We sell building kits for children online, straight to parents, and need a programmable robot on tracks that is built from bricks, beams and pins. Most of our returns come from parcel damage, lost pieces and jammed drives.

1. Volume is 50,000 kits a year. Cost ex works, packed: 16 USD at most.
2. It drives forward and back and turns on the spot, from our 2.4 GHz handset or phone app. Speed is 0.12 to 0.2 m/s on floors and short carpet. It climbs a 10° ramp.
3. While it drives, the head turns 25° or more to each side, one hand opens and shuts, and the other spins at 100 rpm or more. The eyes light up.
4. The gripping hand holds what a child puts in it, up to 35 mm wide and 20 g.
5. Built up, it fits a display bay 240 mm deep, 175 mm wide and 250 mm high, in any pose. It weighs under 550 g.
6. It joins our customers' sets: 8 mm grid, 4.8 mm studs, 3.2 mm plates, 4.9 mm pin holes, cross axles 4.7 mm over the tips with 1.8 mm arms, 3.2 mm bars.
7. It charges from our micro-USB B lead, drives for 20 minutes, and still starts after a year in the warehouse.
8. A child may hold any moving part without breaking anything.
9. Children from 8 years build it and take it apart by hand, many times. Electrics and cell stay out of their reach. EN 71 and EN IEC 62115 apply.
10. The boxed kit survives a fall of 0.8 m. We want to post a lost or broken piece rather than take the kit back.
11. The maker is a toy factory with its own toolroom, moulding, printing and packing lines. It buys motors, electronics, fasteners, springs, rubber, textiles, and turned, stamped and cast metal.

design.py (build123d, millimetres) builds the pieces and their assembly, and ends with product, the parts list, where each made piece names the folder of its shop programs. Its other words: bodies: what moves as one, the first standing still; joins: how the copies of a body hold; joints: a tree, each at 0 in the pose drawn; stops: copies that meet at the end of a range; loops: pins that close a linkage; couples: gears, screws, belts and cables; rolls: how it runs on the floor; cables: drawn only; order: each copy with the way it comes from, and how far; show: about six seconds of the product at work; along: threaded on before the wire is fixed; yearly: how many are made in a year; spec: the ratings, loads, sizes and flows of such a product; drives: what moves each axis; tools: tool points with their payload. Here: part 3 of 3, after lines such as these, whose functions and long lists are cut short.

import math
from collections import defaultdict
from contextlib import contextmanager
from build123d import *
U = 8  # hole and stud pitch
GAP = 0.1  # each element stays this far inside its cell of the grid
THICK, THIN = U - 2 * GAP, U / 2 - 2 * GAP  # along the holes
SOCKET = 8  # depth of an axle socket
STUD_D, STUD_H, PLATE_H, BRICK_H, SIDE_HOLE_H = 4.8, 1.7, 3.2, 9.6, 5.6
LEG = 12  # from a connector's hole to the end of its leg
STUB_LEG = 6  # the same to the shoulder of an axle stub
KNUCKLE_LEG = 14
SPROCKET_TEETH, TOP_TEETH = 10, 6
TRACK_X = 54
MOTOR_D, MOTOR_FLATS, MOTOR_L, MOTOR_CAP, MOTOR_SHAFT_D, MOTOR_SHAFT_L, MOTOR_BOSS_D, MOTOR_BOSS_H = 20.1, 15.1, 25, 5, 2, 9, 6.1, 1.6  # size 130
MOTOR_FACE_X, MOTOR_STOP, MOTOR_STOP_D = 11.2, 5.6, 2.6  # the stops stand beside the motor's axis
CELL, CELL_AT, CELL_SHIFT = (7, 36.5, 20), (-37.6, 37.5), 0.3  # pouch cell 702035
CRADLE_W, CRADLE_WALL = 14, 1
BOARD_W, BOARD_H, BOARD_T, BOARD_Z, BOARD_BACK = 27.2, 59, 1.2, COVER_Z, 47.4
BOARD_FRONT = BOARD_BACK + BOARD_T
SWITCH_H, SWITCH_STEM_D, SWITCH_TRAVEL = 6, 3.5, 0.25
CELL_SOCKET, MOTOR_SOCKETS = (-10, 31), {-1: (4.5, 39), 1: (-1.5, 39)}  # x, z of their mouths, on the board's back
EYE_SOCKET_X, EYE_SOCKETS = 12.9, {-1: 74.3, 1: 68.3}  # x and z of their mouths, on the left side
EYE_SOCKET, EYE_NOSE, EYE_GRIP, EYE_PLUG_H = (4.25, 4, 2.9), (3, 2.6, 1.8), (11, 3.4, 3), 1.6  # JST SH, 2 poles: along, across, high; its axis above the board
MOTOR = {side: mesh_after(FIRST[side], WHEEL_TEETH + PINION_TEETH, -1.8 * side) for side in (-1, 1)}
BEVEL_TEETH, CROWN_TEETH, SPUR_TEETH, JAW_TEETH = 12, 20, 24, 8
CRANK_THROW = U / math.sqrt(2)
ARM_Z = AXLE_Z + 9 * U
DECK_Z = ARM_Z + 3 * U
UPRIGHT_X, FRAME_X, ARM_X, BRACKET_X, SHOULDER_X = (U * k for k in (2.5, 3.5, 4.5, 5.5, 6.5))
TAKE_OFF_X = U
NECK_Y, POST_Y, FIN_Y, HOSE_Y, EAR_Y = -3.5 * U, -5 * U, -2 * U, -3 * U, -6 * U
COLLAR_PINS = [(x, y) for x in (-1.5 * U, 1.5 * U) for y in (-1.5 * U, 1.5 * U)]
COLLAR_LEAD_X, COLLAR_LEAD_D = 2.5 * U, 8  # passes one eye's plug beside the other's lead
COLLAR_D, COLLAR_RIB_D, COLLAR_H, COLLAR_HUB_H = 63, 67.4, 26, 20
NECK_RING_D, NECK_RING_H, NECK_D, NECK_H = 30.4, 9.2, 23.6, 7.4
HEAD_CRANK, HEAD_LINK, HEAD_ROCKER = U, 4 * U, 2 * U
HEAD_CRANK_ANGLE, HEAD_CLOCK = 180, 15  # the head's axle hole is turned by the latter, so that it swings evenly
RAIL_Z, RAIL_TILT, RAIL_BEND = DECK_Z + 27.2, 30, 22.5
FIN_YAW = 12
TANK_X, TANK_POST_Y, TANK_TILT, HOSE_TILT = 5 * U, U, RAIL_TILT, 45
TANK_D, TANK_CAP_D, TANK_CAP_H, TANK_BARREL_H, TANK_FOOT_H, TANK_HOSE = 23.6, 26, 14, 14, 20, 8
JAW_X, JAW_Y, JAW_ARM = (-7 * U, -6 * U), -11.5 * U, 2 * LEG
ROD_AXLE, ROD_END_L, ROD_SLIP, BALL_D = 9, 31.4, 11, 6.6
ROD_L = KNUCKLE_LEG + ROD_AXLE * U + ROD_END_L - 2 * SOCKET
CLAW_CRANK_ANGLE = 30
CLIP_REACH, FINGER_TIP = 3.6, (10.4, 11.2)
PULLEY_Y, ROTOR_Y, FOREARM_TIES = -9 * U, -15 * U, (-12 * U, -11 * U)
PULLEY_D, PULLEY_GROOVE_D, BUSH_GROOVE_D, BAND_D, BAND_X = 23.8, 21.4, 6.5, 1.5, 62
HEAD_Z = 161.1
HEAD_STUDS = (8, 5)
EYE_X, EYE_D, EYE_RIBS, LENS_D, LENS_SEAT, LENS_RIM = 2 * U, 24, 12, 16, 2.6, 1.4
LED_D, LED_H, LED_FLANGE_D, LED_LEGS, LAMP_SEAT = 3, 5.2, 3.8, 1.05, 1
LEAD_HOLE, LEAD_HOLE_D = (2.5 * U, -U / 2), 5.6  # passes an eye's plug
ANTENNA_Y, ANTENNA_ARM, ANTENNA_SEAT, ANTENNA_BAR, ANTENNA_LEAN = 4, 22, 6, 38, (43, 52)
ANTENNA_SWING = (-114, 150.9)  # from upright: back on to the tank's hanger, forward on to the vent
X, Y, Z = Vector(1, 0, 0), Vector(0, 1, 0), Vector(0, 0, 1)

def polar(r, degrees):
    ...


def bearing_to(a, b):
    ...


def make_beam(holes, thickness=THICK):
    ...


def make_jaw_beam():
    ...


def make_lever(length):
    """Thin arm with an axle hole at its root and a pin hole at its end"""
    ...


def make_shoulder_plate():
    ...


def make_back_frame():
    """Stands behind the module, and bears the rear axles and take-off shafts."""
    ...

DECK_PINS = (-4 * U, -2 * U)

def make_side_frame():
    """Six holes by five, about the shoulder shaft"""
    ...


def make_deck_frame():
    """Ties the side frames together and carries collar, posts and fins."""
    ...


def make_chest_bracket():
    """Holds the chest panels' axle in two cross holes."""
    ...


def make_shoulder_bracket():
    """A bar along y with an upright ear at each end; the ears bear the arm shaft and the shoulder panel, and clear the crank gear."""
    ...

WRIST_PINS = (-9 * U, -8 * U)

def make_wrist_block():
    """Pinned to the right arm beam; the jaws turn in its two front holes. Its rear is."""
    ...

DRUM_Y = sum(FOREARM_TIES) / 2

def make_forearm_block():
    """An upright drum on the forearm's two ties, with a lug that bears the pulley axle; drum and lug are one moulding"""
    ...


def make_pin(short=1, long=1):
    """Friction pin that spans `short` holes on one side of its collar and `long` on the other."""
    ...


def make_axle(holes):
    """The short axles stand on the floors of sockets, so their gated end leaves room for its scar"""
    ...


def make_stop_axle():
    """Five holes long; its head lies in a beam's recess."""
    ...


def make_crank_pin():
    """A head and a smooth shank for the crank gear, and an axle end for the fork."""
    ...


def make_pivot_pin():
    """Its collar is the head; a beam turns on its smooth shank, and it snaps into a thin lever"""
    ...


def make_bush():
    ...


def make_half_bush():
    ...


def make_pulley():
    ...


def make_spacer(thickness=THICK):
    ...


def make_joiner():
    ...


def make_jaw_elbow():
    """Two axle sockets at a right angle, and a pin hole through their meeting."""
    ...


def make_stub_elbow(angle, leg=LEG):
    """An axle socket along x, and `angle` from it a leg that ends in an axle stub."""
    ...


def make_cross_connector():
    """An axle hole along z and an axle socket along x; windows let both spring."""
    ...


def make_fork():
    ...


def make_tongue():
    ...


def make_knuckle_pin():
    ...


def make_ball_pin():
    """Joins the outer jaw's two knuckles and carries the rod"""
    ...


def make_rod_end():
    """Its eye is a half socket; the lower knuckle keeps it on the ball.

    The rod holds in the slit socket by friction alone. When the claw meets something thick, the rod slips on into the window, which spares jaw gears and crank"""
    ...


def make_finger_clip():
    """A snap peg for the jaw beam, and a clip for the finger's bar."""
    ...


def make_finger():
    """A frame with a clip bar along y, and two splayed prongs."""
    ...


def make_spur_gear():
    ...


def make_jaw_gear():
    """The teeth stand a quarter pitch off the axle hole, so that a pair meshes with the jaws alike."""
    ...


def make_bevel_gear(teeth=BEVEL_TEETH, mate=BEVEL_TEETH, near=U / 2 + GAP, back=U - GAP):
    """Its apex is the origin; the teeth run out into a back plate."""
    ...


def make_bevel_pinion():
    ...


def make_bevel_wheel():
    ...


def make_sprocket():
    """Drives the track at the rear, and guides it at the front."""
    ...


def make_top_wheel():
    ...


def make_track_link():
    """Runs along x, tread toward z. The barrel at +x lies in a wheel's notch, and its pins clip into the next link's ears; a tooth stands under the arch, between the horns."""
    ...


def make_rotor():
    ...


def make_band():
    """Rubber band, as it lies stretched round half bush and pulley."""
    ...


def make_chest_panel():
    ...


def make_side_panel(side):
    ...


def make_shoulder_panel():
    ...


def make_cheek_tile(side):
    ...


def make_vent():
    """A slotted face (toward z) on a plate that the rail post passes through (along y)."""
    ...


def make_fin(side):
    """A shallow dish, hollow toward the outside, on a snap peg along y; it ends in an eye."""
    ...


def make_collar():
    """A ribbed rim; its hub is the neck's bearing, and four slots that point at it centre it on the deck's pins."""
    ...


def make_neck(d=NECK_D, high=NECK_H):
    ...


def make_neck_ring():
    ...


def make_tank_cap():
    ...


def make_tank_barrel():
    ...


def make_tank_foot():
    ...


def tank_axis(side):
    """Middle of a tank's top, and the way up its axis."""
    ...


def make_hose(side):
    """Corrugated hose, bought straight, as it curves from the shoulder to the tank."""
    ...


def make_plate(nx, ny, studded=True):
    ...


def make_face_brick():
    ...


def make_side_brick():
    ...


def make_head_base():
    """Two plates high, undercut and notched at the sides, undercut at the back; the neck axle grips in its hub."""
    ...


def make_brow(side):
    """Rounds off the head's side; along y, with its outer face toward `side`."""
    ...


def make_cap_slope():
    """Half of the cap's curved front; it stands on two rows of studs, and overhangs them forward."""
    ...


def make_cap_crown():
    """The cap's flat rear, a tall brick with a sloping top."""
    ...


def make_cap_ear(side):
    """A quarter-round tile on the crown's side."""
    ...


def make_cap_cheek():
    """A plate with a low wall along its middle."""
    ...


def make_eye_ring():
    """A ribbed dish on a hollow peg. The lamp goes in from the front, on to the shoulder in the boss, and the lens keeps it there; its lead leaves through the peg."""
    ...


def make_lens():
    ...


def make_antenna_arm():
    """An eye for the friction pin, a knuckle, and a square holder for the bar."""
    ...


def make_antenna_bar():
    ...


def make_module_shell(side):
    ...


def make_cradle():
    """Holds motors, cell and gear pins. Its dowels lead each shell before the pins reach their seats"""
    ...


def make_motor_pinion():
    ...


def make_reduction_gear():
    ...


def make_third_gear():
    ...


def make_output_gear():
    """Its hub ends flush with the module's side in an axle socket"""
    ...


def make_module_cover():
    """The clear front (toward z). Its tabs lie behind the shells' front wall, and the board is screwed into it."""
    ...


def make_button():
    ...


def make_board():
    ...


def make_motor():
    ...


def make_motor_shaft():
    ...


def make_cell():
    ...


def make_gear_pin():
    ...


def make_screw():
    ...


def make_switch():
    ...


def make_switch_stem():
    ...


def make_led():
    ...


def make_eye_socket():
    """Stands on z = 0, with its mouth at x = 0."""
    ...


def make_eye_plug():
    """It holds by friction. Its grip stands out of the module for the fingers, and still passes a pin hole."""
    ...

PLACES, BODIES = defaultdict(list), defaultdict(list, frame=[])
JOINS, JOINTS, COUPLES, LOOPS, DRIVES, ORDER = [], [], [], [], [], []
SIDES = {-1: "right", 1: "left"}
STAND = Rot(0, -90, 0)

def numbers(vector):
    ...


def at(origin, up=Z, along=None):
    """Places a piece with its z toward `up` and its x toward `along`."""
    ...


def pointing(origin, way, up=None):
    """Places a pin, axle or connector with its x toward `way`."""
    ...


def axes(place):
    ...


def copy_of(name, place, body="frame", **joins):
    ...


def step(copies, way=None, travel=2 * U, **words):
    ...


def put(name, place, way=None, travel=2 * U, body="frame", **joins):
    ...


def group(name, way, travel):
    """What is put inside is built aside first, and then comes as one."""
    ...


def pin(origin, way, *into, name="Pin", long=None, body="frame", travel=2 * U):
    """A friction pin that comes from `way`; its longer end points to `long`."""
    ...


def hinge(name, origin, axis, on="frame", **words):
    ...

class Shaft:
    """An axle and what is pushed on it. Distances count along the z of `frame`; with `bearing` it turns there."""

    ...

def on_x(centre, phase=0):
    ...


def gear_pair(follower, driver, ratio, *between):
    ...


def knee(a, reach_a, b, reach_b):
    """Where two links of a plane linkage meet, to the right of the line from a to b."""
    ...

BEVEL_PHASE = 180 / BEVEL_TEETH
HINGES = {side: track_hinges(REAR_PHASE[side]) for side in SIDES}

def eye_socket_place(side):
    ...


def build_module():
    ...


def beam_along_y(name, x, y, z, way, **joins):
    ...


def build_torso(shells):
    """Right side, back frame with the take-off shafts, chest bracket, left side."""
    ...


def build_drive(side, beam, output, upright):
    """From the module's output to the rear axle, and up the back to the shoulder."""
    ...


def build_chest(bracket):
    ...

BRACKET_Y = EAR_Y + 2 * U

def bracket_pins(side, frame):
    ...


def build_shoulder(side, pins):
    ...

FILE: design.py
def build_rotor_arm(shoulder, frame, arm_pins):
    shoulder.add("Bush", ARM_X, X)
    pins = bracket_pins(1, frame)
    rotor, pulley = Shaft(on_x((ROTOR_Y, ARM_Z)), "rotor", ARM_X), Shaft(on_x((PULLEY_Y, ARM_Z)), "pulley", ARM_X)
    with group("forearm", X, 4 * U):
        beam = put("Left arm beam", at((ARM_X, ROTOR_Y + 7 * U, ARM_Z), X), snap=arm_pins)
        ties = [put("Stop axle", Pos(4 * U, y, ARM_Z), -X, 6 * U) for y in FOREARM_TIES]
        short = [pin((4 * U, ROTOR_Y + k * U, ARM_Z), -X, beam, name="Short pin", long=X) for k in (1, 2)]
        beam_along_y("Inner forearm beam", 4 * U - U / 4, ROTOR_Y + 2.5 * U, ARM_Z, -X, snap=short)
        put("Forearm block", Pos(6 * U, DRUM_Y, ARM_Z), X, 5 * U, press=ties)
        for y in FOREARM_TIES:
            put("Orange spacer", at((7.5 * U, y, ARM_Z), X), X, 3 * U)
        rotor.axle("Axle 4", SHOULDER_X, X, 2 * U)
        rotor.add("Bush", BRACKET_X, X)
        rotor.add("Rotor", SHOULDER_X, X)
        small = [rotor.add("Half bush", x, X) for x in (BAND_X - U / 2, BAND_X)][1]
        pulley.axle("Axle 5", 6 * U, X, 4 * U)
        pulley.add("Half bush", 4 * U - U / 4, -X)
        pulley.add("Bush", SHOULDER_X, X)
    shoulder.add("Half bush", 5 * U + U / 4, X)
    bevel = shoulder.add("Bevel gear", SHOULDER_X, X, facing=-1)
    arm = Shaft(at((SHOULDER_X, 0, ARM_Z), Y, Z) * Rot(0, 0, BEVEL_PHASE), "arm shaft", BRACKET_Y)
    with group("left shoulder", X, 4 * U):
        build_shoulder(1, pins)
        arm.waiting.append(put("Orange joiner", arm.seat(BRACKET_Y + U / 2) * STAND, -Z, body=arm.name))
        arm.axle("Axle 8", -4.5 * U, Y, 8 * U)
        arm.add("Half bush", BRACKET_Y + 2.5 * U + 1, Y)
        gear_pair(arm.name, shoulder.name, -1, arm.add("Bevel gear", 0, Y, facing=-1), bevel)
        pinion = arm.add("Bevel pinion", PULLEY_Y, -Y)
    gear_pair(pulley.name, arm.name, -BEVEL_TEETH / CROWN_TEETH, pulley.add("Bevel wheel", SHOULDER_X, X), pinion)
    large = [pulley.add("Pulley", x, X) for x in (BAND_X, BAND_X + U / 2)][0]
    band = copy_of("Band", at((BAND_X, ROTOR_Y, ARM_Z), X))
    step([band], in_place="wound")  # a closed band, stretched over both grooves
    COUPLES.append({"follows": rotor.name, "drive": pulley.name, "between": [small, large], "belt": band})
    beam_along_y("Outer forearm beam", BAND_X + U / 2, ROTOR_Y + 2 * U, ARM_Z, X)
    for tie, y in zip(ties, FOREARM_TIES):
        put("Half bush", at((BAND_X + U, y, ARM_Z), X), X, press=[tie])


CRANK_PIN = Vector(-SHOULDER_X - U / 2 - KNUCKLE_LEG, *polar(CRANK_THROW, CLAW_CRANK_ANGLE)) + Z * ARM_Z
BALL = knee((CRANK_PIN.X, CRANK_PIN.Y), math.sqrt(ROD_L ** 2 - (CRANK_PIN.Z - ARM_Z) ** 2), (JAW_X[0], JAW_Y), JAW_ARM) + Z * ARM_Z
JAW_ANGLE = bearing_to((BALL.X, BALL.Y), (JAW_X[0], JAW_Y))
ROD_WAY = (BALL - CRANK_PIN).normalized()
ROD_UP = X.cross(-ROD_WAY).normalized()


def build_jaw(way, x):
    """`way` is -1 for the outer jaw, which the rod works, and 1 for the inner one."""
    name = "outer jaw" if way < 0 else "inner jaw"
    arm, ahead = Vector(polar(1, -90 + way * (90 - JAW_ANGLE))), Vector(polar(1, -90 - way * JAW_ANGLE))
    pivot = Vector(x, JAW_Y, ARM_Z)
    knuckle, levels = pivot + arm * JAW_ARM, (-Z * U, Z * U)
    shaft = Shaft(at(pivot, Z, arm), name, 0)
    with group(name, arm, 3 * U):
        elbows = [put("Jaw elbow", at(knuckle + levels[0], Z * way, -arm), body=name)]
        if way < 0:
            eye = put("Rod end", at(knuckle, ROD_UP, -ROD_WAY), Z, body="rod")
            post = pin(knuckle, Z, *elbows, name="Ball pin", body=name, travel=3 * U)
        else:
            eye, post = None, pin(knuckle - Z * (U / 2), Z, *elbows, name="Long pin", body=name)
            put("Orange spacer", Pos(knuckle), Z, 3 * U, name)
        elbows.append(put("Jaw elbow", at(knuckle + levels[1], Z * way, -arm), Z, body=name, snap=[post]))
        stubs = []
        for elbow, level in zip(elbows, levels):
            axle = put("Axle 2", pointing(pivot + level + arm * LEG, arm), -arm, body=name, press=[elbow])
            shaft.waiting.append(put("Orange cross connector", pointing(pivot + level, arm), -arm, body=name, press=[axle]))
            stubs.append(put("Axle 2", pointing(knuckle + level + ahead * LEG, ahead), ahead, body=name, press=[elbow]))
        beam = put("Jaw beam", at(knuckle + ahead * (LEG + U / 2), ahead, Z), ahead, body=name, press=stubs)
        clip = put("Finger clip", pointing(knuckle + ahead * (LEG + U), ahead), ahead, body=name, snap=[beam], press=[beam])
        finger = put("Finger", pointing(knuckle + ahead * (LEG + U + CLIP_REACH), ahead) * Rot(90, 0, 0), ahead, body=name, snap=[clip])
    shaft.axle("Axle 5", 0, Z, 5 * U)
    return [shaft.add("Jaw gear", 2 * U * level, Z * level, 2 * U) for level in (-1, 1)][1], eye, finger


def build_claw_arm(shoulder, frame, arm_pins):
    pins = bracket_pins(-1, frame)
    stay = pin((-4 * U, -U, ARM_Z), -X, frame, name="Long pin")
    beam = beam_along_y("Right arm beam", -ARM_X, WRIST_PINS[0] / 2, ARM_Z, -X, snap=arm_pins)
    beam_along_y("Crank bearing", -BRACKET_X, -U / 2, ARM_Z, -X, snap=[stay])  # bears the shaft right beside the crank gear
    with group("right shoulder", -X, 4 * U):
        build_shoulder(-1, pins)
    with group("crank", -X, 2 * U):
        shoulder.add("Crank gear", -SHOULDER_X, None)
        crank_pin = put("Crank pin", at(CRANK_PIN + X * KNUCKLE_LEG, ROD_UP, X), X, body="crank fork")
    wrist = [pin((-5 * U, y, ARM_Z), -X, beam) for y in WRIST_PINS]
    with group("claw", -X, 4 * U):
        put("Wrist block", Pos(0, 0, ARM_Z), snap=wrist)
        (outer, eye, finger), (inner, _, _) = [build_jaw(*jaw) for jaw in zip((-1, 1), JAW_X)]
        axle = put("Axle 9", at(CRANK_PIN + ROD_WAY * (KNUCKLE_LEG - SOCKET + ROD_AXLE * U / 2), ROD_UP, ROD_WAY), -ROD_WAY, body="rod", press=[eye])
        put("Tongue", at(CRANK_PIN, ROD_UP, ROD_WAY), -ROD_WAY, body="rod", press=[axle])
        fork = put("Fork", at(CRANK_PIN, ROD_UP, X), X, body="crank fork", press=[crank_pin])
        put("Knuckle pin", at(CRANK_PIN, X, ROD_UP), ROD_UP, body="crank fork", press=[fork])
    gear_pair("inner jaw", "outer jaw", -1, inner, outer)
    hinge("crank fork", CRANK_PIN + X * (KNUCKLE_LEG + U / 2), X, shoulder.name)
    hinge("rod", CRANK_PIN, ROD_UP, "crank fork")
    LOOPS.append({"between": ["rod", "outer jaw"], "at": numbers(BALL), "axis": [0, 0, 1], "type": "ball"})
    return finger


HEAD_PIN = Vector(-TAKE_OFF_X, 0) + Vector(polar(HEAD_CRANK, HEAD_CRANK_ANGLE))
ROCKER_PIN = knee((HEAD_PIN.X, HEAD_PIN.Y), HEAD_LINK, (0, NECK_Y), HEAD_ROCKER)
NECK_YAW = bearing_to((ROCKER_PIN.X, ROCKER_PIN.Y), (0, NECK_Y))
HEAD = Pos(0, NECK_Y, HEAD_Z) * Rot(0, 0, NECK_YAW - HEAD_CLOCK)


def build_neck_drive(take_off):
    """A crank on the right take-off shaft rocks the neck."""
    lever_z, link_z = ARM_Z + 1.25 * U, ARM_Z + 2 * U
    neck = Shaft(Pos(0, NECK_Y) * Rot(0, 0, NECK_YAW), "head", DECK_Z + 2 * U)
    with group("neck drive", Z, 3 * U):
        put("Head link", at((HEAD_PIN + ROCKER_PIN) / 2 + Z * link_z, Z, ROCKER_PIN - HEAD_PIN), body="head link")
        pins = [put("Pivot pin", pointing(point + Z * (link_z + U / 2), -Z), Z, body=body) for point, body in ((HEAD_PIN, take_off.name), (ROCKER_PIN, neck.name))]
        put("Head crank", take_off.seat(lever_z), -Z, body=take_off.name, snap=pins[:1], press=[take_off.core])
        neck.waiting.append(put("Head rocker", neck.seat(lever_z, clock=180), -Z, body=neck.name, snap=pins[1:]))
        neck.axle("Axle 8", ARM_Z + 5 * U, Z, 2 * U)
        neck.add("Bush", DECK_Z, Z, 7 * U)
    hinge("head link", HEAD_PIN + Z * link_z, Z, take_off.name)
    LOOPS.append({"between": ["head link", "head"], "at": numbers(ROCKER_PIN + Z * link_z), "axis": [0, 0, 1]})
    return neck

def build_deck(frames):
    top, under = DECK_Z + U / 2, DECK_Z - U / 2
    pins = [pin((side * FRAME_X, y, under), Z, frames[side]) for side in SIDES for y in DECK_PINS]
    posts, stubs = {side: Shaft(at((side * BRACKET_X, POST_Y, 0), Z, -Y)) for side in SIDES}, {}
    for post in posts.values():
        post.add("Yellow cross connector", ARM_Z + U, Z, 6 * U)
    with group("deck", Z, 8 * U):
        deck = put("Deck frame", Pos(0, 0, DECK_Z), snap=pins)
        for side in SIDES:
            pegs = [pin((side * BRACKET_X, y, under), -Z, deck, name="Short pin", long=Z) for y in (HOSE_Y, POST_Y + U)]
            upper, lower = (at((side * BRACKET_X, HOSE_Y, under - drop), Z * side, X * side) for drop in (U / 4, 3 * U / 4))
            axle = put("Axle 2", pointing((side * SHOULDER_X, HOSE_Y, under), Z), -Z, press=[put("Shoulder plate", upper, -Z, snap=pegs)])
            put("Shoulder plate", lower, -Z, press=[axle])
            stubs[side] = put("Hose elbow", at((side * SHOULDER_X, HOSE_Y, DECK_Z + U), X, -Z), Z, press=[axle])
    put("Collar", Pos(0, NECK_Y, top), Z, 6 * U, snap=[pin((x, NECK_Y + y, top), Z, deck) for x, y in COLLAR_PINS])
    for side, post in posts.items():
        x = side * BRACKET_X
        post.waiting.append(copy_of("Vent", at((x, POST_Y - U / 2, top), -Y)))
        step(post.waiting[-1:], path=[[-2 * side, 0, 0], [0, 0, 4 * U]])
        for k, name in enumerate(("Orange spacer", "White spacer")):
            put(name, Pos(x, POST_Y, RAIL_Z - (2 - k) * U), Z, 3 * U)
        post.axle("Axle 6", RAIL_Z - 2.5 * U, Z, 6 * U)
        along = Vector(polar(1, 90 - side * FIN_YAW))
        put(f"{SIDES[side].title()} fin", at((x, FIN_Y, top), along.cross(Z), along), Z, snap=[deck], press=[deck])
    return deck, posts, stubs


def build_rail(posts):
    down = Vector(0, *polar(1, 180 + RAIL_TILT))
    up, (c, s) = down.cross(X), polar(1, RAIL_BEND)
    elbow_at = Vector(0, POST_Y - LEG - STUB_LEG, RAIL_Z)
    knuckle_at = elbow_at + down * (LEG + KNUCKLE_LEG)
    middle = knuckle_at + down * ((LEG + KNUCKLE_LEG) * s)
    with group("rail", Z, 2 * U):
        joiner = put("Joiner", at(middle, down))
        for side in SIDES:
            out, aside = X * side, X * (side * BRACKET_X)
            slant = out * c - down * s
            corner = knuckle_at + aside - slant * (LEG + KNUCKLE_LEG)
            axle = put("Axle 2", at(middle + out * U, up), out, press=[joiner])
            bend = put("Rail bend", at(corner, -up * side, -out), out, press=[axle])
            fork = put("Fork", at(knuckle_at + aside, up, -slant), slant, press=[bend])
            tongue = put("Tongue", at(knuckle_at + aside, up, -down), -down)
            put("Knuckle pin", at(knuckle_at + aside, down, up), up, press=[fork])
            axle = put("Axle 2", at(elbow_at + aside + down * LEG, up, down), -down, press=[tongue])
            elbow = put("Stub elbow", at(elbow_at + aside, X, down), -down, press=[axle])
            put("Grey cross connector", posts[side].seat(RAIL_Z), Y, press=[elbow, posts[side].core])


def build_tank(side, deck, hose_stub):
    """Tank and hose are dummies; nothing flows in them."""
    (top, up), post = tank_axis(side), Shaft(at((side * TANK_X, TANK_POST_Y, 0), Z, Y))
    start, stub = Vector(side * TANK_X, TANK_POST_Y, RAIL_Z), up.cross(X)
    post.axle("Axle 4", RAIL_Z - 1.5 * U, Z, 2 * U, press=[deck])
    put("Joiner", post.seat(DECK_Z + 1.5 * U) * STAND, Z, 4 * U, press=[post.core])
    tank = Shaft(at(top, up, X * side))
    with group(f"{SIDES[side]} hanger", Z, 2 * U):
        held = put("Grey cross connector", post.seat(RAIL_Z), press=[post.core])
        for name, y in (("Axle 2", LEG), ("Joiner", LEG + U), ("Axle 2", LEG + 2 * U)):
            held = put(name, pointing(start + Y * y, Y), Y, press=[held])
        held = put("Stub elbow", at(start + Y * (2 * LEG + 2 * U), X, -Y), Y, press=[held])
        tank.waiting.append(put("Grey cross connector", at(top + up * U, up, -stub), stub, press=[held]))
    tank.axle("Axle 9", -3 * U, up, 9 * U)
    tank.add("Half bush", U / 4, -up, 8 * U)
    cap = tank.add("Tank cap", -TANK_CAP_H, -up, 8 * U)
    for k in (1, 2):
        tank.add("Tank barrel", -TANK_CAP_H - k * TANK_BARREL_H, -up, 7 * U)
    tank.add("Tank foot", -TANK_CAP_H - 2 * TANK_BARREL_H, -up, 4 * U, -1)
    axle = put("Axle 2", tank.seat(0) * Pos(TANK_HOSE, 0) * STAND, up, press=[cap])
    put(f"{SIDES[side].title()} hose", Location(), up, 2 * U, press=[axle, hose_stub])


def build_head(neck):
    neck.add("Neck ring", DECK_Z + U / 2 + COLLAR_HUB_H + GAP, Z)
    neck.add("Neck", DECK_Z + U / 2 + COLLAR_HUB_H + GAP + NECK_RING_H, Z)
    (nx, ny), (aside, back, _) = HEAD_STUDS, axes(HEAD)
    wall_x, wall_y, floor = (nx - 1) * U / 2, (ny - 1) * U / 2, 2 * PLATE_H
    roof_z, hole_z = floor + BRICK_H + PLATE_H, floor + SIDE_HOLE_H

    def lay(name, x, y, z, *on, turn=0):
        return put(name, HEAD * Pos(x, y, z) * Rot(0, 0, turn), Z, body="head", press=on)

    with group("head", Z, 3 * U):
        base = put("Head base", HEAD, body="head", press=[neck.core])
        faces = [lay("Face brick", 0, way * wall_y, floor, base) for way in (-1, 1)]
        walls = {side: lay("Side brick", side * wall_x, 0, floor, base, turn=90) for side in SIDES}
        # Each eye comes ready with its lamp, lead and plug. While the head is still open, the plug is threaded through the face brick and the floor
        for side, name in SIDES.items():
            eye = HEAD * at((side * EYE_X, -ny * U / 2, hole_z), -Y)
            with group(f"{name} eye", -back, 2 * U):
                ring = put("Eye ring", eye, body="head", press=faces[:1])
                put("Lamp", eye * Pos(0, 0, LAMP_SEAT), -back, body="head", press=[ring])
                put("Lens", eye * Pos(0, 0, LENS_SEAT), -back, body="head", press=[ring])
        roof = lay("Roof plate", 0, 0, roof_z, *[lay("Head plate", 0, way * wall_y, roof_z - PLATE_H, brick) for way, brick in zip((-1, 1), faces)])
        lay("Forehead tile", 0, -wall_y, roof_z + PLATE_H, roof)
        brim = lay("Cap plate", 0, U / 2, roof_z + PLATE_H, roof)
        cap_z = roof_z + 2 * PLATE_H
        riser = lay("Cap riser", 0, -U / 2, cap_z, brim)
        for side in SIDES:
            lay("Cap cheek", side * 2.5 * U, -U / 2, cap_z, brim)
        with group("crown", Z, 3 * U):
            crown = lay("Cap crown", 0, 1.5 * U, cap_z, brim)
            for side, name in SIDES.items():
                put(f"{name.title()} cap ear", HEAD * at((side * 2 * U, 1.5 * U, cap_z), X * side, Y * side), aside * side, body="head", press=[crown])
        for side, name in SIDES.items():
            out = aside * side
            lay("Cap slope", side * U, -U / 2, cap_z + PLATE_H, riser)
            lay(f"{name.title()} brow", side * wall_x, 0, floor + BRICK_H, walls[side])
            root, body = (HEAD * Pos(side * nx * U / 2, ANTENNA_Y, hole_z)).position, f"{name} antenna"
            peg = pin(root, out, walls[side], name="Grey pin", body="head")
            put("Antenna spacer", at(root + out * (U / 4), out, back), out, body="head", snap=[peg])
            c, s = polar(1, ANTENNA_LEAN[side > 0])
            lean = Z * c + back * s
            arm = put("Antenna arm", at(root + out * (3 * U / 4), out, lean), out, body=body)
            put("Antenna bar", at(root + out * (3 * U / 4) + lean * (ANTENNA_ARM - ANTENNA_SEAT), out, lean), lean, body=body, press=[arm])
            hinge(body, root + out * (3 * U / 4), aside, "head", holds_by=[peg, arm], range=[round(ANTENNA_LEAN[side > 0] + end, 1) for end in ANTENNA_SWING])


def build_track(side, rear, front, top):
    x, hinges = side * TRACK_X, [Vector(side * TRACK_X, *point) for point in HINGES[side]]
    sprocket = rear.add("Sprocket", x, X * side, clock=90)
    front.add("Front wheel", x, X * side)
    top.add("Top wheel", x, X * side)
    links = []
    for a, b in zip(hinges, hinges[1:]):
        outward = X.cross(b - a).normalized()
        links.append(put("Link", at((a + b) / 2, outward, b - a), outward, U, snap=links[-1:]))
    JOINS.append([links[0], links[-1], "snap"])
    return sprocket


def build_robot():
    shells, outputs, sockets = build_module()
    sides, uprights, chest, arm_pins = build_torso(shells)
    drives = {side: build_drive(side, sides[side][0], outputs[side], uprights[side]) for side in SIDES}
    frames = {side: sides[side][2] for side in SIDES}
    build_chest(chest)
    build_rotor_arm(drives[1][2], frames[1], arm_pins[1])
    finger = build_claw_arm(drives[-1][2], frames[-1], arm_pins[-1])
    neck = build_neck_drive(uprights[-1][0])
    deck, posts, stubs = build_deck(frames)
    build_rail(posts)
    for side in SIDES:
        build_tank(side, deck, stubs[side])
    build_head(neck)
    for side in SIDES:  # the eyes' plugs have come down through the collar and the chest
        put("Eye plug", eye_socket_place(side), X, U, press=[sockets[side]])
    return finger, {side: build_track(side, *drives[side][:2], sides[side][3]) for side in SIDES}


FINGER, SPROCKETS = build_robot()

if __name__ == "__main__":
    right_shell = make_module_shell(-1)
    left_shell = make_module_shell(1)
    module_cover = make_module_cover()
    cradle = make_cradle()
    motor_pinion = make_motor_pinion()
    reduction_gear = make_reduction_gear()
    third_gear = make_third_gear()
    output_gear = make_output_gear()
    button = make_button()
    board = make_board()
    motor = make_motor()
    motor_shaft = make_motor_shaft()
    gear_pin = make_gear_pin()
    cell = make_cell()
    switch = make_switch()
    switch_stem = make_switch_stem()
    screw = make_screw()
    lamp = make_led()
    eye_socket = make_eye_socket()
    eye_plug = make_eye_plug()
    band = make_band()
    right_hose = make_hose(-1)
    left_hose = make_hose(1)
    friction_pin = make_pin()
    long_pin = make_pin(1, 2)
    short_pin = make_pin(0.5, 1)
    crank_pin = make_crank_pin()
    pivot_pin = make_pivot_pin()
    knuckle_pin = make_knuckle_pin()
    ball_pin = make_ball_pin()
    axle_2 = make_axle(2)
    axle_4 = make_axle(4)
    axle_5 = make_axle(5)
    axle_5_5 = make_axle(5.5)
    axle_6 = make_axle(6)
    axle_7 = make_axle(7)
    axle_8 = make_axle(8)
    axle_9 = make_axle(9)
    axle_10 = make_axle(10)
    stop_axle = make_stop_axle()
    bush = make_bush()
    half_bush = make_half_bush()
    spacer = make_spacer()
    half_spacer = make_spacer(THIN)
    beam_13 = make_beam(13)
    beam_6 = make_beam(6)
    beam_2 = make_beam(2)
    beam_5 = make_beam(5)
    beam_15 = make_beam(15)
    beam_10 = make_beam(10)
    thin_beam_4 = make_beam(4, THIN)
    thin_beam_5 = make_beam(5, THIN)
    back_frame = make_back_frame()
    side_frame = make_side_frame()
    deck_frame = make_deck_frame()
    chest_bracket = make_chest_bracket()
    shoulder_bracket = make_shoulder_bracket()
    shoulder_plate = make_shoulder_plate()
    spur_gear = make_spur_gear()
    jaw_gear = make_jaw_gear()
    bevel_gear = make_bevel_gear()
    bevel_pinion = make_bevel_pinion()
    bevel_wheel = make_bevel_wheel()
    pulley = make_pulley()
    rotor = make_rotor()
    forearm_block = make_forearm_block()
    wrist_block = make_wrist_block()
    jaw_elbow = make_jaw_elbow()
    hose_elbow = make_stub_elbow(90 + HOSE_TILT)
    rail_bend = make_stub_elbow(180 - RAIL_BEND)
    stub_elbow = make_stub_elbow(180 - RAIL_TILT, STUB_LEG)
    cross_connector = make_cross_connector()
    joiner = make_joiner()
    fork = make_fork()
    tongue = make_tongue()
    rod_end = make_rod_end()
    jaw_beam = make_jaw_beam()
    finger_clip = make_finger_clip()
    finger = make_finger()
    head_crank = make_lever(HEAD_CRANK)
    head_rocker = make_lever(HEAD_ROCKER)
    chest_panel = make_chest_panel()
    right_chest_panel = make_side_panel(-1)
    left_chest_panel = make_side_panel(1)
    right_cheek_tile = make_cheek_tile(-1)
    left_cheek_tile = make_cheek_tile(1)
    shoulder_panel = make_shoulder_panel()
    vent = make_vent()
    right_fin = make_fin(-1)
    left_fin = make_fin(1)
    collar = make_collar()
    neck_ring = make_neck_ring()
    neck = make_neck()
    tank_cap = make_tank_cap()
    tank_barrel = make_tank_barrel()
    tank_foot = make_tank_foot()
    head_base = make_head_base()
    face_brick = make_face_brick()
    side_brick = make_side_brick()
    plate_6x1 = make_plate(6, 1)
    plate_6x5 = make_plate(6, 5)
    tile_6x1 = make_plate(6, 1, False)
    right_brow = make_brow(-1)
    left_brow = make_brow(1)
    plate_6x4 = make_plate(6, 4)
    plate_4x2 = make_plate(4, 2)
    cap_slope = make_cap_slope()
    cap_crown = make_cap_crown()
    cap_cheek = make_cap_cheek()
    right_cap_ear = make_cap_ear(-1)
    left_cap_ear = make_cap_ear(1)
    eye_ring = make_eye_ring()
    lens = make_lens()
    antenna_arm = make_antenna_arm()
    antenna_bar = make_antenna_bar()
    sprocket = make_sprocket()
    top_wheel = make_top_wheel()
    track_link = make_track_link()
    assembly = Compound(children=[
        *[place * right_shell for place in PLACES["Right shell"]],  # Right shell
        *[place * left_shell for place in PLACES["Left shell"]],  # Left shell
        *[place * module_cover for place in PLACES["Module cover"]],  # Module cover
        *[place * cradle for place in PLACES["Cradle"]],  # Cradle
        *[place * motor_pinion for place in PLACES["Motor pinion"]],  # Motor pinion
        *[place * reduction_gear for place in PLACES["Reduction gear"]],  # Reduction gear
        *[place * third_gear for place in PLACES["Third gear"]],  # Third gear
        *[place * output_gear for place in PLACES["Output gear"]],  # Output gear
        *[place * button for place in PLACES["Button"]],  # Button
        *[place * board for place in PLACES["Board"]],  # Board
        *[place * motor for place in PLACES["Motor"]],  # Motor
        *[place * motor_shaft for place in PLACES["Motor shaft"]],  # Motor shaft
        *[place * gear_pin for place in PLACES["Gear pin"]],  # Gear pin
        *[place * cell for place in PLACES["Cell"]],  # Cell
        *[place * switch for place in PLACES["Switch"]],  # Switch
        *[place * switch_stem for place in PLACES["Switch stem"]],  # Switch stem
        *[place * screw for place in PLACES["Screw"]],  # Screw
        *[place * lamp for place in PLACES["Lamp"]],  # Lamp
        *[place * eye_socket for place in PLACES["Eye socket"]],  # Eye socket
        *[place * eye_plug for place in PLACES["Eye plug"]],  # Eye plug
        *[place * band for place in PLACES["Band"]],  # Band
        *[place * right_hose for place in PLACES["Right hose"]],  # Right hose
        *[place * left_hose for place in PLACES["Left hose"]],  # Left hose
        *[place * friction_pin for place in PLACES["Pin"]],  # Pin
        *[place * friction_pin for place in PLACES["Grey pin"]],  # Grey pin
        *[place * long_pin for place in PLACES["Long pin"]],  # Long pin
        *[place * long_pin for place in PLACES["Grey long pin"]],  # Grey long pin
        *[place * short_pin for place in PLACES["Short pin"]],  # Short pin
        *[place * crank_pin for place in PLACES["Crank pin"]],  # Crank pin
        *[place * pivot_pin for place in PLACES["Pivot pin"]],  # Pivot pin
        *[place * knuckle_pin for place in PLACES["Knuckle pin"]],  # Knuckle pin
        *[place * ball_pin for place in PLACES["Ball pin"]],  # Ball pin
        *[place * axle_2 for place in PLACES["Axle 2"]],  # Axle 2
        *[place * axle_4 for place in PLACES["Axle 4"]],  # Axle 4
        *[place * axle_5 for place in PLACES["Axle 5"]],  # Axle 5
        *[place * axle_5_5 for place in PLACES["Axle 5.5"]],  # Axle 5.5
        *[place * axle_6 for place in PLACES["Axle 6"]],  # Axle 6
        *[place * axle_7 for place in PLACES["Axle 7"]],  # Axle 7
        *[place * axle_8 for place in PLACES["Axle 8"]],  # Axle 8
        *[place * axle_9 for place in PLACES["Axle 9"]],  # Axle 9
        *[place * axle_10 for place in PLACES["Axle 10"]],  # Axle 10
        *[place * stop_axle for place in PLACES["Stop axle"]],  # Stop axle
        *[place * bush for place in PLACES["Bush"]],  # Bush
        *[place * bush for place in PLACES["Dark bush"]],  # Dark bush
        *[place * half_bush for place in PLACES["Half bush"]],  # Half bush
        *[place * spacer for place in PLACES["Orange spacer"]],  # Orange spacer
        *[place * spacer for place in PLACES["White spacer"]],  # White spacer
        *[place * half_spacer for place in PLACES["Antenna spacer"]],  # Antenna spacer
        *[place * beam_13 for place in PLACES["Track beam"]],  # Track beam
        *[place * beam_6 for place in PLACES["Top beam"]],  # Top beam
        *[place * beam_6 for place in PLACES["Front doubler"]],  # Front doubler
        *[place * beam_2 for place in PLACES["Top doubler"]],  # Top doubler
        *[place * beam_2 for place in PLACES["Crank bearing"]],  # Crank bearing
        *[place * beam_5 for place in PLACES["Gear guard"]],  # Gear guard
        *[place * beam_15 for place in PLACES["Left arm beam"]],  # Left arm beam
        *[place * beam_10 for place in PLACES["Right arm beam"]],  # Right arm beam
        *[place * thin_beam_4 for place in PLACES["Inner forearm beam"]],  # Inner forearm beam
        *[place * thin_beam_5 for place in PLACES["Outer forearm beam"]],  # Outer forearm beam
        *[place * back_frame for place in PLACES["Back frame"]],  # Back frame
        *[place * side_frame for place in PLACES["Side frame"]],  # Side frame
        *[place * deck_frame for place in PLACES["Deck frame"]],  # Deck frame
        *[place * chest_bracket for place in PLACES["Chest bracket"]],  # Chest bracket
        *[place * shoulder_bracket for place in PLACES["Shoulder bracket"]],  # Shoulder bracket
        *[place * shoulder_plate for place in PLACES["Shoulder plate"]],  # Shoulder plate
        *[place * spur_gear for place in PLACES["Drive gear"]],  # Drive gear
        *[place * spur_gear for place in PLACES["Crank gear"]],  # Crank gear
        *[place * jaw_gear for place in PLACES["Jaw gear"]],  # Jaw gear
        *[place * bevel_gear for place in PLACES["Bevel gear"]],  # Bevel gear
        *[place * bevel_pinion for place in PLACES["Bevel pinion"]],  # Bevel pinion
        *[place * bevel_wheel for place in PLACES["Bevel wheel"]],  # Bevel wheel
        *[place * pulley for place in PLACES["Pulley"]],  # Pulley
        *[place * rotor for place in PLACES["Rotor"]],  # Rotor
        *[place * forearm_block for place in PLACES["Forearm block"]],  # Forearm block
        *[place * wrist_block for place in PLACES["Wrist block"]],  # Wrist block
        *[place * jaw_elbow for place in PLACES["Jaw elbow"]],  # Jaw elbow
        *[place * hose_elbow for place in PLACES["Hose elbow"]],  # Hose elbow
        *[place * rail_bend for place in PLACES["Rail bend"]],  # Rail bend
        *[place * stub_elbow for place in PLACES["Stub elbow"]],  # Stub elbow
        *[place * cross_connector for place in PLACES["Orange cross connector"]],  # Orange cross connector
        *[place * cross_connector for place in PLACES["Yellow cross connector"]],  # Yellow cross connector
        *[place * cross_connector for place in PLACES["Grey cross connector"]],  # Grey cross connector
        *[place * joiner for place in PLACES["Joiner"]],  # Joiner
        *[place * joiner for place in PLACES["Orange joiner"]],  # Orange joiner
        *[place * fork for place in PLACES["Fork"]],  # Fork
        *[place * tongue for place in PLACES["Tongue"]],  # Tongue
        *[place * rod_end for place in PLACES["Rod end"]],  # Rod end
        *[place * jaw_beam for place in PLACES["Jaw beam"]],  # Jaw beam
        *[place * finger_clip for place in PLACES["Finger clip"]],  # Finger clip
        *[place * finger for place in PLACES["Finger"]],  # Finger
        *[place * head_crank for place in PLACES["Head crank"]],  # Head crank
        *[place * head_rocker for place in PLACES["Head rocker"]],  # Head rocker
        *[place * beam_5 for place in PLACES["Head link"]],  # Head link
        *[place * chest_panel for place in PLACES["Chest panel"]],  # Chest panel
        *[place * right_chest_panel for place in PLACES["Right chest panel"]],  # Right chest panel
        *[place * left_chest_panel for place in PLACES["Left chest panel"]],  # Left chest panel
        *[place * right_cheek_tile for place in PLACES["Right cheek tile"]],  # Right cheek tile
        *[place * left_cheek_tile for place in PLACES["Left cheek tile"]],  # Left cheek tile
        *[place * shoulder_panel for place in PLACES["Shoulder panel"]],  # Shoulder panel
        *[place * vent for place in PLACES["Vent"]],  # Vent
        *[place * right_fin for place in PLACES["Right fin"]],  # Right fin
        *[place * left_fin for place in PLACES["Left fin"]],  # Left fin
        *[place * collar for place in PLACES["Collar"]],  # Collar
        *[place * neck_ring for place in PLACES["Neck ring"]],  # Neck ring
        *[place * neck for place in PLACES["Neck"]],  # Neck
        *[place * tank_cap for place in PLACES["Tank cap"]],  # Tank cap
        *[place * tank_barrel for place in PLACES["Tank barrel"]],  # Tank barrel
        *[place * tank_foot for place in PLACES["Tank foot"]],  # Tank foot
        *[place * head_base for place in PLACES["Head base"]],  # Head base
        *[place * face_brick for place in PLACES["Face brick"]],  # Face brick
        *[place * side_brick for place in PLACES["Side brick"]],  # Side brick
        *[place * plate_6x1 for place in PLACES["Head plate"]],  # Head plate
        *[place * plate_6x5 for place in PLACES["Roof plate"]],  # Roof plate
        *[place * tile_6x1 for place in PLACES["Forehead tile"]],  # Forehead tile
        *[place * right_brow for place in PLACES["Right brow"]],  # Right brow
        *[place * left_brow for place in PLACES["Left brow"]],  # Left brow
        *[place * plate_6x4 for place in PLACES["Cap plate"]],  # Cap plate
        *[place * plate_4x2 for place in PLACES["Cap riser"]],  # Cap riser
        *[place * cap_slope for place in PLACES["Cap slope"]],  # Cap slope
        *[place * cap_crown for place in PLACES["Cap crown"]],  # Cap crown
        *[place * cap_cheek for place in PLACES["Cap cheek"]],  # Cap cheek
        *[place * right_cap_ear for place in PLACES["Right cap ear"]],  # Right cap ear
        *[place * left_cap_ear for place in PLACES["Left cap ear"]],  # Left cap ear
        *[place * eye_ring for place in PLACES["Eye ring"]],  # Eye ring
        *[place * lens for place in PLACES["Lens"]],  # Lens
        *[place * antenna_arm for place in PLACES["Antenna arm"]],  # Antenna arm
        *[place * antenna_bar for place in PLACES["Antenna bar"]],  # Antenna bar
        *[place * sprocket for place in PLACES["Sprocket"]],  # Sprocket
        *[place * sprocket for place in PLACES["Front wheel"]],  # Front wheel
        *[place * top_wheel for place in PLACES["Top wheel"]],  # Top wheel
        *[place * track_link for place in PLACES["Link"]],  # Link
    ])

ABS, POM, PC = "ABS", "acetal (POM)", "PC"
WHITE, YELLOW, ORANGE, TAN = "#f3efe9 plastic", "#fcbf0a plastic", "#f6520f plastic", "#dcc08c plastic"
GREY, SLATE, DARK, BLACK = "#adb0b4 plastic", "#7b7f84 plastic", "#45474b plastic", "#141416 plastic"
CLEAR, BLUE, RED = "clear", "#0078e0 clear", "#e01414 plastic"
MADE = {
    "Right shell": ("right_shell", ABS, WHITE),
    "Left shell": ("left_shell", ABS, WHITE),
    "Module cover": ("module_cover", PC, CLEAR),
    "Cradle": ("cradle", ABS, WHITE),
    "Motor pinion": ("motor_pinion", POM, WHITE),
    "Reduction gear": ("reduction_gear", POM, WHITE),
    "Third gear": ("third_gear", POM, WHITE),
    "Output gear": ("output_gear", POM, ORANGE),
    "Button": ("button", POM, RED),
    "Board": ("board", "FR4", "white plastic"),
    "Pin": ("pin", POM, BLACK),
    "Grey pin": ("pin", POM, GREY),
    "Long pin": ("long_pin", POM, BLACK),
    "Grey long pin": ("long_pin", POM, GREY),
    "Short pin": ("short_pin", POM, BLACK),
    "Crank pin": ("crank_pin", POM, GREY),
    "Pivot pin": ("pivot_pin", POM, GREY),
    "Knuckle pin": ("knuckle_pin", POM, GREY),
    "Ball pin": ("ball_pin", POM, BLACK),
    "Axle 2": ("axle_2", POM, BLACK),
    "Axle 4": ("axle_4", POM, BLACK),
    "Axle 5": ("axle_5", POM, GREY),
    "Axle 5.5": ("axle_5_5", POM, DARK),
    "Axle 6": ("axle_6", POM, BLACK),
    "Axle 7": ("axle_7", POM, GREY),
    "Axle 8": ("axle_8", POM, BLACK),
    "Axle 9": ("axle_9", POM, GREY),
    "Axle 10": ("axle_10", POM, BLACK),
    "Stop axle": ("stop_axle", POM, DARK),
    "Bush": ("bush", ABS, GREY),
    "Dark bush": ("bush", ABS, DARK),
    "Half bush": ("half_bush", ABS, GREY),
    "Orange spacer": ("spacer", ABS, ORANGE),
    "White spacer": ("spacer", ABS, WHITE),
    "Antenna spacer": ("half_spacer", ABS, ORANGE),
    "Track beam": ("beam_13", ABS, YELLOW),
    "Top beam": ("beam_6", ABS, YELLOW),
    "Front doubler": ("beam_6", ABS, BLACK),
    "Top doubler": ("beam_2", ABS, DARK),
    "Crank bearing": ("beam_2", ABS, DARK),
    "Gear guard": ("beam_5", ABS, ORANGE),
    "Left arm beam": ("beam_15", ABS, ORANGE),
    "Right arm beam": ("beam_10", ABS, ORANGE),
    "Inner forearm beam": ("thin_beam_4", ABS, ORANGE),
    "Outer forearm beam": ("thin_beam_5", ABS, ORANGE),
    "Back frame": ("back_frame", ABS, ORANGE),
    "Side frame": ("side_frame", ABS, DARK),
    "Deck frame": ("deck_frame", ABS, ORANGE),
    "Chest bracket": ("chest_bracket", ABS, BLACK),
    "Shoulder bracket": ("shoulder_bracket", ABS, WHITE),
    "Shoulder plate": ("shoulder_plate", ABS, ORANGE),
    "Drive gear": ("spur_gear", POM, BLACK),
    "Crank gear": ("spur_gear", POM, SLATE),
    "Jaw gear": ("jaw_gear", POM, DARK),
    "Bevel gear": ("bevel_gear", POM, TAN),
    "Bevel pinion": ("bevel_pinion", POM, TAN),
    "Bevel wheel": ("bevel_wheel", POM, ORANGE),
    "Pulley": ("pulley", ABS, ORANGE),
    "Rotor": ("rotor", ABS, GREY),
    "Forearm block": ("forearm_block", ABS, ORANGE),
    "Wrist block": ("wrist_block", ABS, BLACK),
    "Jaw elbow": ("jaw_elbow", ABS, ORANGE),
    "Hose elbow": ("hose_elbow", ABS, YELLOW),
    "Rail bend": ("rail_bend", ABS, GREY),
    "Stub elbow": ("stub_elbow", ABS, GREY),
    "Orange cross connector": ("cross_connector", ABS, ORANGE),
    "Yellow cross connector": ("cross_connector", ABS, YELLOW),
    "Grey cross connector": ("cross_connector", ABS, GREY),
    "Joiner": ("joiner", ABS, GREY),
    "Orange joiner": ("joiner", ABS, ORANGE),
    "Fork": ("fork", ABS, GREY),
    "Tongue": ("tongue", ABS, GREY),
    "Rod end": ("rod_end", ABS, ORANGE),
    "Jaw beam": ("jaw_beam", ABS, GREY),
    "Finger clip": ("finger_clip", POM, GREY),
    "Finger": ("finger", ABS, GREY),
    "Head crank": ("head_crank", ABS, BLACK),
    "Head rocker": ("head_rocker", ABS, BLACK),
    "Head link": ("beam_5", ABS, BLACK),
    "Chest panel": ("chest_panel", ABS, YELLOW),
    "Right chest panel": ("right_chest_panel", ABS, YELLOW),
    "Left chest panel": ("left_chest_panel", ABS, YELLOW),
    "Right cheek tile": ("right_cheek_tile", ABS, YELLOW),
    "Left cheek tile": ("left_cheek_tile", ABS, YELLOW),
    "Shoulder panel": ("shoulder_panel", ABS, YELLOW),
    "Vent": ("vent", ABS, ORANGE),
    "Right fin": ("right_fin", ABS, WHITE),
    "Left fin": ("left_fin", ABS, WHITE),
    "Collar": ("collar", ABS, WHITE),
    "Neck ring": ("neck_ring", ABS, BLACK),
    "Neck": ("neck", ABS, BLACK),
    "Tank cap": ("tank_cap", ABS, BLACK),
    "Tank barrel": ("tank_barrel", PC, BLUE),
    "Tank foot": ("tank_foot", ABS, BLACK),
    "Head base": ("head_base", ABS, WHITE),
    "Face brick": ("face_brick", ABS, WHITE),
    "Side brick": ("side_brick", ABS, WHITE),
    "Head plate": ("plate_6x1", ABS, WHITE),
    "Roof plate": ("plate_6x5", ABS, WHITE),
    "Forehead tile": ("tile_6x1", ABS, WHITE),
    "Right brow": ("right_brow", ABS, WHITE),
    "Left brow": ("left_brow", ABS, WHITE),
    "Cap plate": ("plate_6x4", ABS, YELLOW),
    "Cap riser": ("plate_4x2", ABS, BLACK),
    "Cap slope": ("cap_slope", ABS, YELLOW),
    "Cap crown": ("cap_crown", ABS, YELLOW),
    "Cap cheek": ("cap_cheek", ABS, YELLOW),
    "Right cap ear": ("right_cap_ear", ABS, ORANGE),
    "Left cap ear": ("left_cap_ear", ABS, ORANGE),
    "Eye ring": ("eye_ring", ABS, ORANGE),
    "Lens": ("lens", PC, CLEAR),
    "Antenna arm": ("antenna_arm", ABS, SLATE),
    "Antenna bar": ("antenna_bar", ABS, SLATE),
    "Sprocket": ("sprocket", ABS, ORANGE),
    "Front wheel": ("sprocket", ABS, ORANGE),
    "Top wheel": ("top_wheel", ABS, ORANGE),
    "Link": ("track_link", POM, BLACK),
}
MOTOR_130 = "brushed toy motor in a flat 130 can, 3.7 V, 13000 rpm, knurled shaft"
TACT_SWITCH = "tactile switch 6 x 6 x 6, surface mount, 1.6 N"
BOUGHT = {
    "Motor": {"bought": MOTOR_130, "material": "steel", "finish": "zinc steel", "grams": 16.6},
    "Motor shaft": {"bought": MOTOR_130, "material": "steel", "finish": "steel", "grams": 0.27},
    "Gear pin": {"bought": "toy gearbox shaft 2 x 14, hardened steel, one end knurled", "material": "steel", "finish": "steel", "grams": 0.34},
    "Cell": {"bought": "lithium polymer pouch cell 702035, 3.7 V, 400 mAh, 5C, with protection circuit and thermistor", "material": "aluminium", "finish": "aluminium", "grams": 9},
    "Switch": {"bought": TACT_SWITCH, "material": "PA6", "finish": BLACK, "grams": 0.25},
    "Switch stem": {"bought": TACT_SWITCH, "material": "PA6", "finish": BLACK, "grams": 0.045},
    "Screw": {"bought": "TAPPING 2.2x6.5"},
    "Lamp": {"bought": "LED 3 mm, white, 20 mA", "material": "PC", "finish": "clear", "grams": 0.05},
    "Eye socket": {"bought": "board socket JST SH SM02B, 2 poles, side entry, 1 A", "material": "PA6", "finish": WHITE, "grams": 0.06},
    "Eye plug": {"bought": "keyed plug for JST SH, 2 poles, 1 A, with a grip moulded on its twin lead", "material": "PVC", "finish": BLACK, "grams": 0.17},
    "Band": {"bought": "round rubber drive band 1.5 x 130", "material": "rubber", "finish": "yellow rubber", "grams": 0.3},
    "Right hose": {"bought": "corrugated PE hose 7 mm, right", "material": "LDPE", "finish": ORANGE, "grams": 2.4, "flexible": True},
    "Left hose": {"bought": "corrugated PE hose 7 mm, left", "material": "LDPE", "finish": ORANGE, "grams": 2.4, "flexible": True},
}


def lead(d, finish, *points):
    """Each point is a place and the lead's way there; points on the head are in the head's coordinates."""
    through = [[body, numbers((frame * Pos(place)).position), numbers((Rot(frame.orientation) * Pos(Vector(way).normalized())).position)]
               for place, way, body, frame in [(*point[:2], "head", HEAD) if point[2:] else (*point, "frame", Location()) for point in points]]
    return {"d": d, "finish": f"{finish} rubber", "through": through}


WIRE_D, PLUG_PITCH = 0.8, 1.2
TAPED_X = CRADLE_W / 2 + 1.6  # where the right motor's leads cross the left motor's can


def stowed(level, apart, mouth, way_in, *bends):
    """A lead's slack in the gap behind the board, and its way into a socket; `apart` sets it beside its neighbours.

    With 60 mm and more of it, the front can lie beside the cradle while the plug is pressed on"""
    points = [(x, 2.3 + 0.9 * level, z, way) for x, z, way in (*bends, (mouth[0], mouth[1] - U * way_in.Z, way_in))] + [(mouth[0], WIRE_D, mouth[1], way_in)]
    return [(Vector(x, gap - BOARD_BACK, z) + Y.cross(way) * apart, way) for x, gap, z, way in points]


def motor_leads():
    """A motor's terminals lie on the side away from its gears.

    The right motor's leads are taped to the top and front of the left motor's can, beside the cradle, which keeps them out of that motor's gears"""
    tab_x, tab_z, can_r = MOTOR_L + 2.4 - MOTOR_FACE_X, 6.6, (MOTOR_D + WIRE_D) / 2 + GAP
    for pole, finish in ((-1, "black"), (1, "red")):
        apart = pole * PLUG_PITCH / 2
        can = Vector(TAPED_X - apart, *MOTOR[1])
        taped = [(can + Z * can_r, -Y), (can + Vector(0, *polar(can_r, 135)), -Y - Z), (can - Y * (MOTOR_FLATS / 2 + WIRE_D) - Z * 2, -Z)]
        y, z = MOTOR[-1]
        rise = [((tab_x + 0.6, y - 4, z + 3), (0, -0.3, 1))] if pole < 0 else []
        yield lead(WIRE_D, finish, ((tab_x, y - 1, z + pole * tab_z), (0, -1, 3 * (pole < 0) + 0.3)), *rise, ((12.6, -23.5 + apart, 79.6), (-1, -0.6, 0.3)), *taped,
                   *stowed(1, apart, MOTOR_SOCKETS[-1], Z, (TAPED_X, 50, -Z), (12.8, 31, -Z), (8.6, 26.8, -X)))
        y, z = MOTOR[1]
        yield lead(WIRE_D, finish, ((-tab_x, y - 1, z + pole * tab_z), (0, -1, -0.3 - 2 * (pole > 0))), ((-14.6, -41, 61.5 + apart), (0.6, -1, -0.6)),
                   *stowed(2, apart, MOTOR_SOCKETS[1], Z, (-10.5, 54, -Z), (-10.5, 29, -Z), (-6, 24.5, X)))


def cell_leads():
    for k, finish in ((-1, "white"), (0, "black"), (1, "red")):
        z = 53 - k * PLUG_PITCH
        yield lead(WIRE_D, finish, ((-CELL[2] / 2, CELL_AT[0] + CELL_SHIFT, z), (-1, -0.3, 0)), ((-13, -41, z + 2), (0, -1, 1)),
                   *stowed(0, -k * PLUG_PITCH, CELL_SOCKET, -Z, (-11.8, 63, Z), (-6, 69, X), (0, 63, -Z), (0, 53, -Z)))

def eye_leads(side, way_up, way_round=()):
    """A twin lead from the plug, up through chest and collar, to the two legs of a lamp."""
    for pole, finish in ((-1, "#e9d2c4"), (1, "black")):
        plug, apart = Vector(EYE_SOCKET_X + EYE_GRIP[0], -BOARD_FRONT - EYE_PLUG_H, EYE_SOCKETS[side] + pole * WIRE_D / 2), Vector(0.4, -0.3, 0.3) * pole
        lane, leg = Vector(0.9, 0.9, 0.9) * side, side * EYE_X + pole * LED_LEGS
        run = [(Vector(place) + lane, way) for place, way in (((20, -56, 98), Z), ((20, -42, 109), Y), ((COLLAR_LEAD_X, NECK_Y, 122), Z), ((COLLAR_LEAD_X, NECK_Y, 131), Z))]
        yield lead(WIRE_D, finish, (plug, X), *[(Vector(place) + apart, way) for place, way in (*way_up, *run, *way_round, ((side * 26, NECK_Y - 2, 154), Z))],
                   (Vector(side * LEAD_HOLE[0], LEAD_HOLE[1], 5) + apart, Z, "head"), ((leg, -12, 12), -Y, "head"), ((leg, -17, 12), -Y, "head"))


# Rails: USB 5 V, 0.2 A to the charger, which has a lamp of its own; cell 3.7 V, 1.6 A at most, through fuse F1 to the power switch Q2; behind Q2 the motor driver,
# the eyes and the regulator; 3.3 V, 30 mA to the radio controller. Cell and thermistor: BT1, a 2 A plug.
# Right motor: DRV8847 bridge A, J4. Left motor: bridge B, J3. Each bridge chops at 0.75 A, which gives 0.15 N m at its sprocket.
# The button works Q2 through a latch of its own, so it cuts the drives whatever the controller does; the charging cable holds Q2 off.
# Q2 turns on softly, through R16 and C10, so that the driver's capacitor does not pull the cell down and clear the latch.
# The controller reads both motor currents, the driver's fault line and the cell's voltage: it ends a stall after 1 s, warns of a low cell, and switches off a flat one.
# Eyes: one transistor; right J6, left J5, each with its own twin lead and resistor.
CABLES = [
    *motor_leads(),
    *cell_leads(),
    *eye_leads(1, [((32, -59, 69), (0.6, -1, 0)), ((48, -70, 71), X), ((54, -64, 74), Y), ((46, -57, 77), (-1, 0.3, 0.3)), ((28, -55, 83), (-1, 0, 0.6))]),
    *eye_leads(-1, [((28, -52, 77), (0.2, -0.6, 1)), ((22, -56, 87), (-0.6, 0, 1))], [((12, -20, 139), -X), ((-14, -20, 139), -X)]),
]


def driven(degrees):
    ratios = {"track": 1, "front wheel": 1, "top wheel": SPROCKET_TEETH / TOP_TEETH}
    return {f"{name} {joint}": round(degrees * ratio) for name in SIDES.values() for joint, ratio in ratios.items()}


product = {
    "name": "W.BOT tracked programmable brick robot",
    "yearly": 50000,
    "pieces": {**{name: {"folder": folder, "material": material, "finish": finish} for name, (folder, material, finish) in MADE.items()}, **BOUGHT},
    "bodies": dict(BODIES),
    "joins": JOINS,
    "joints": JOINTS,
    "stops": [{"joint": joint["name"], "at": end, "between": [f"Antenna bar-{k}", other]}
              for k, joint in enumerate((joint for joint in JOINTS if "antenna" in joint["name"]), 1)
              for end, other in zip(joint["range"], (f"Joiner-{2 * k + 1}", f"Vent-{k}"))],
    "loops": LOOPS,
    "couples": COUPLES,
    "drives": DRIVES,
    # The claw is a snapping play feature: with each turn of the right track it opens to 43 and shuts to 0.4. On something thicker the rod slips in its rod end.
    # Stopped when shut, it holds its load.
    "tools": [{"on": FINGER, "at": numbers(PLACES["Finger"][0].position), "payload_kg": 0.02}],
    "rolls": {"along": [0, -1, 0], "wheels": [[f"{name} track", SPROCKETS[side]] for side, name in SIDES.items()], "driven_by": "right track"},
    "cables": CABLES,
    "order": ORDER,
    "show": [
        {"move": {"button": SWITCH_TRAVEL}, "seconds": 0.3},
        {"light": True, "move": {"button": 0}, "seconds": 0.4},
        {"move": driven(720), "seconds": 3.2, "steady": True},
        {"move": driven(0), "seconds": 2.4, "steady": True},
    ],
    "spec": {"size": [152, 200, 216], "grams": 480, "volts": 3.7},
}
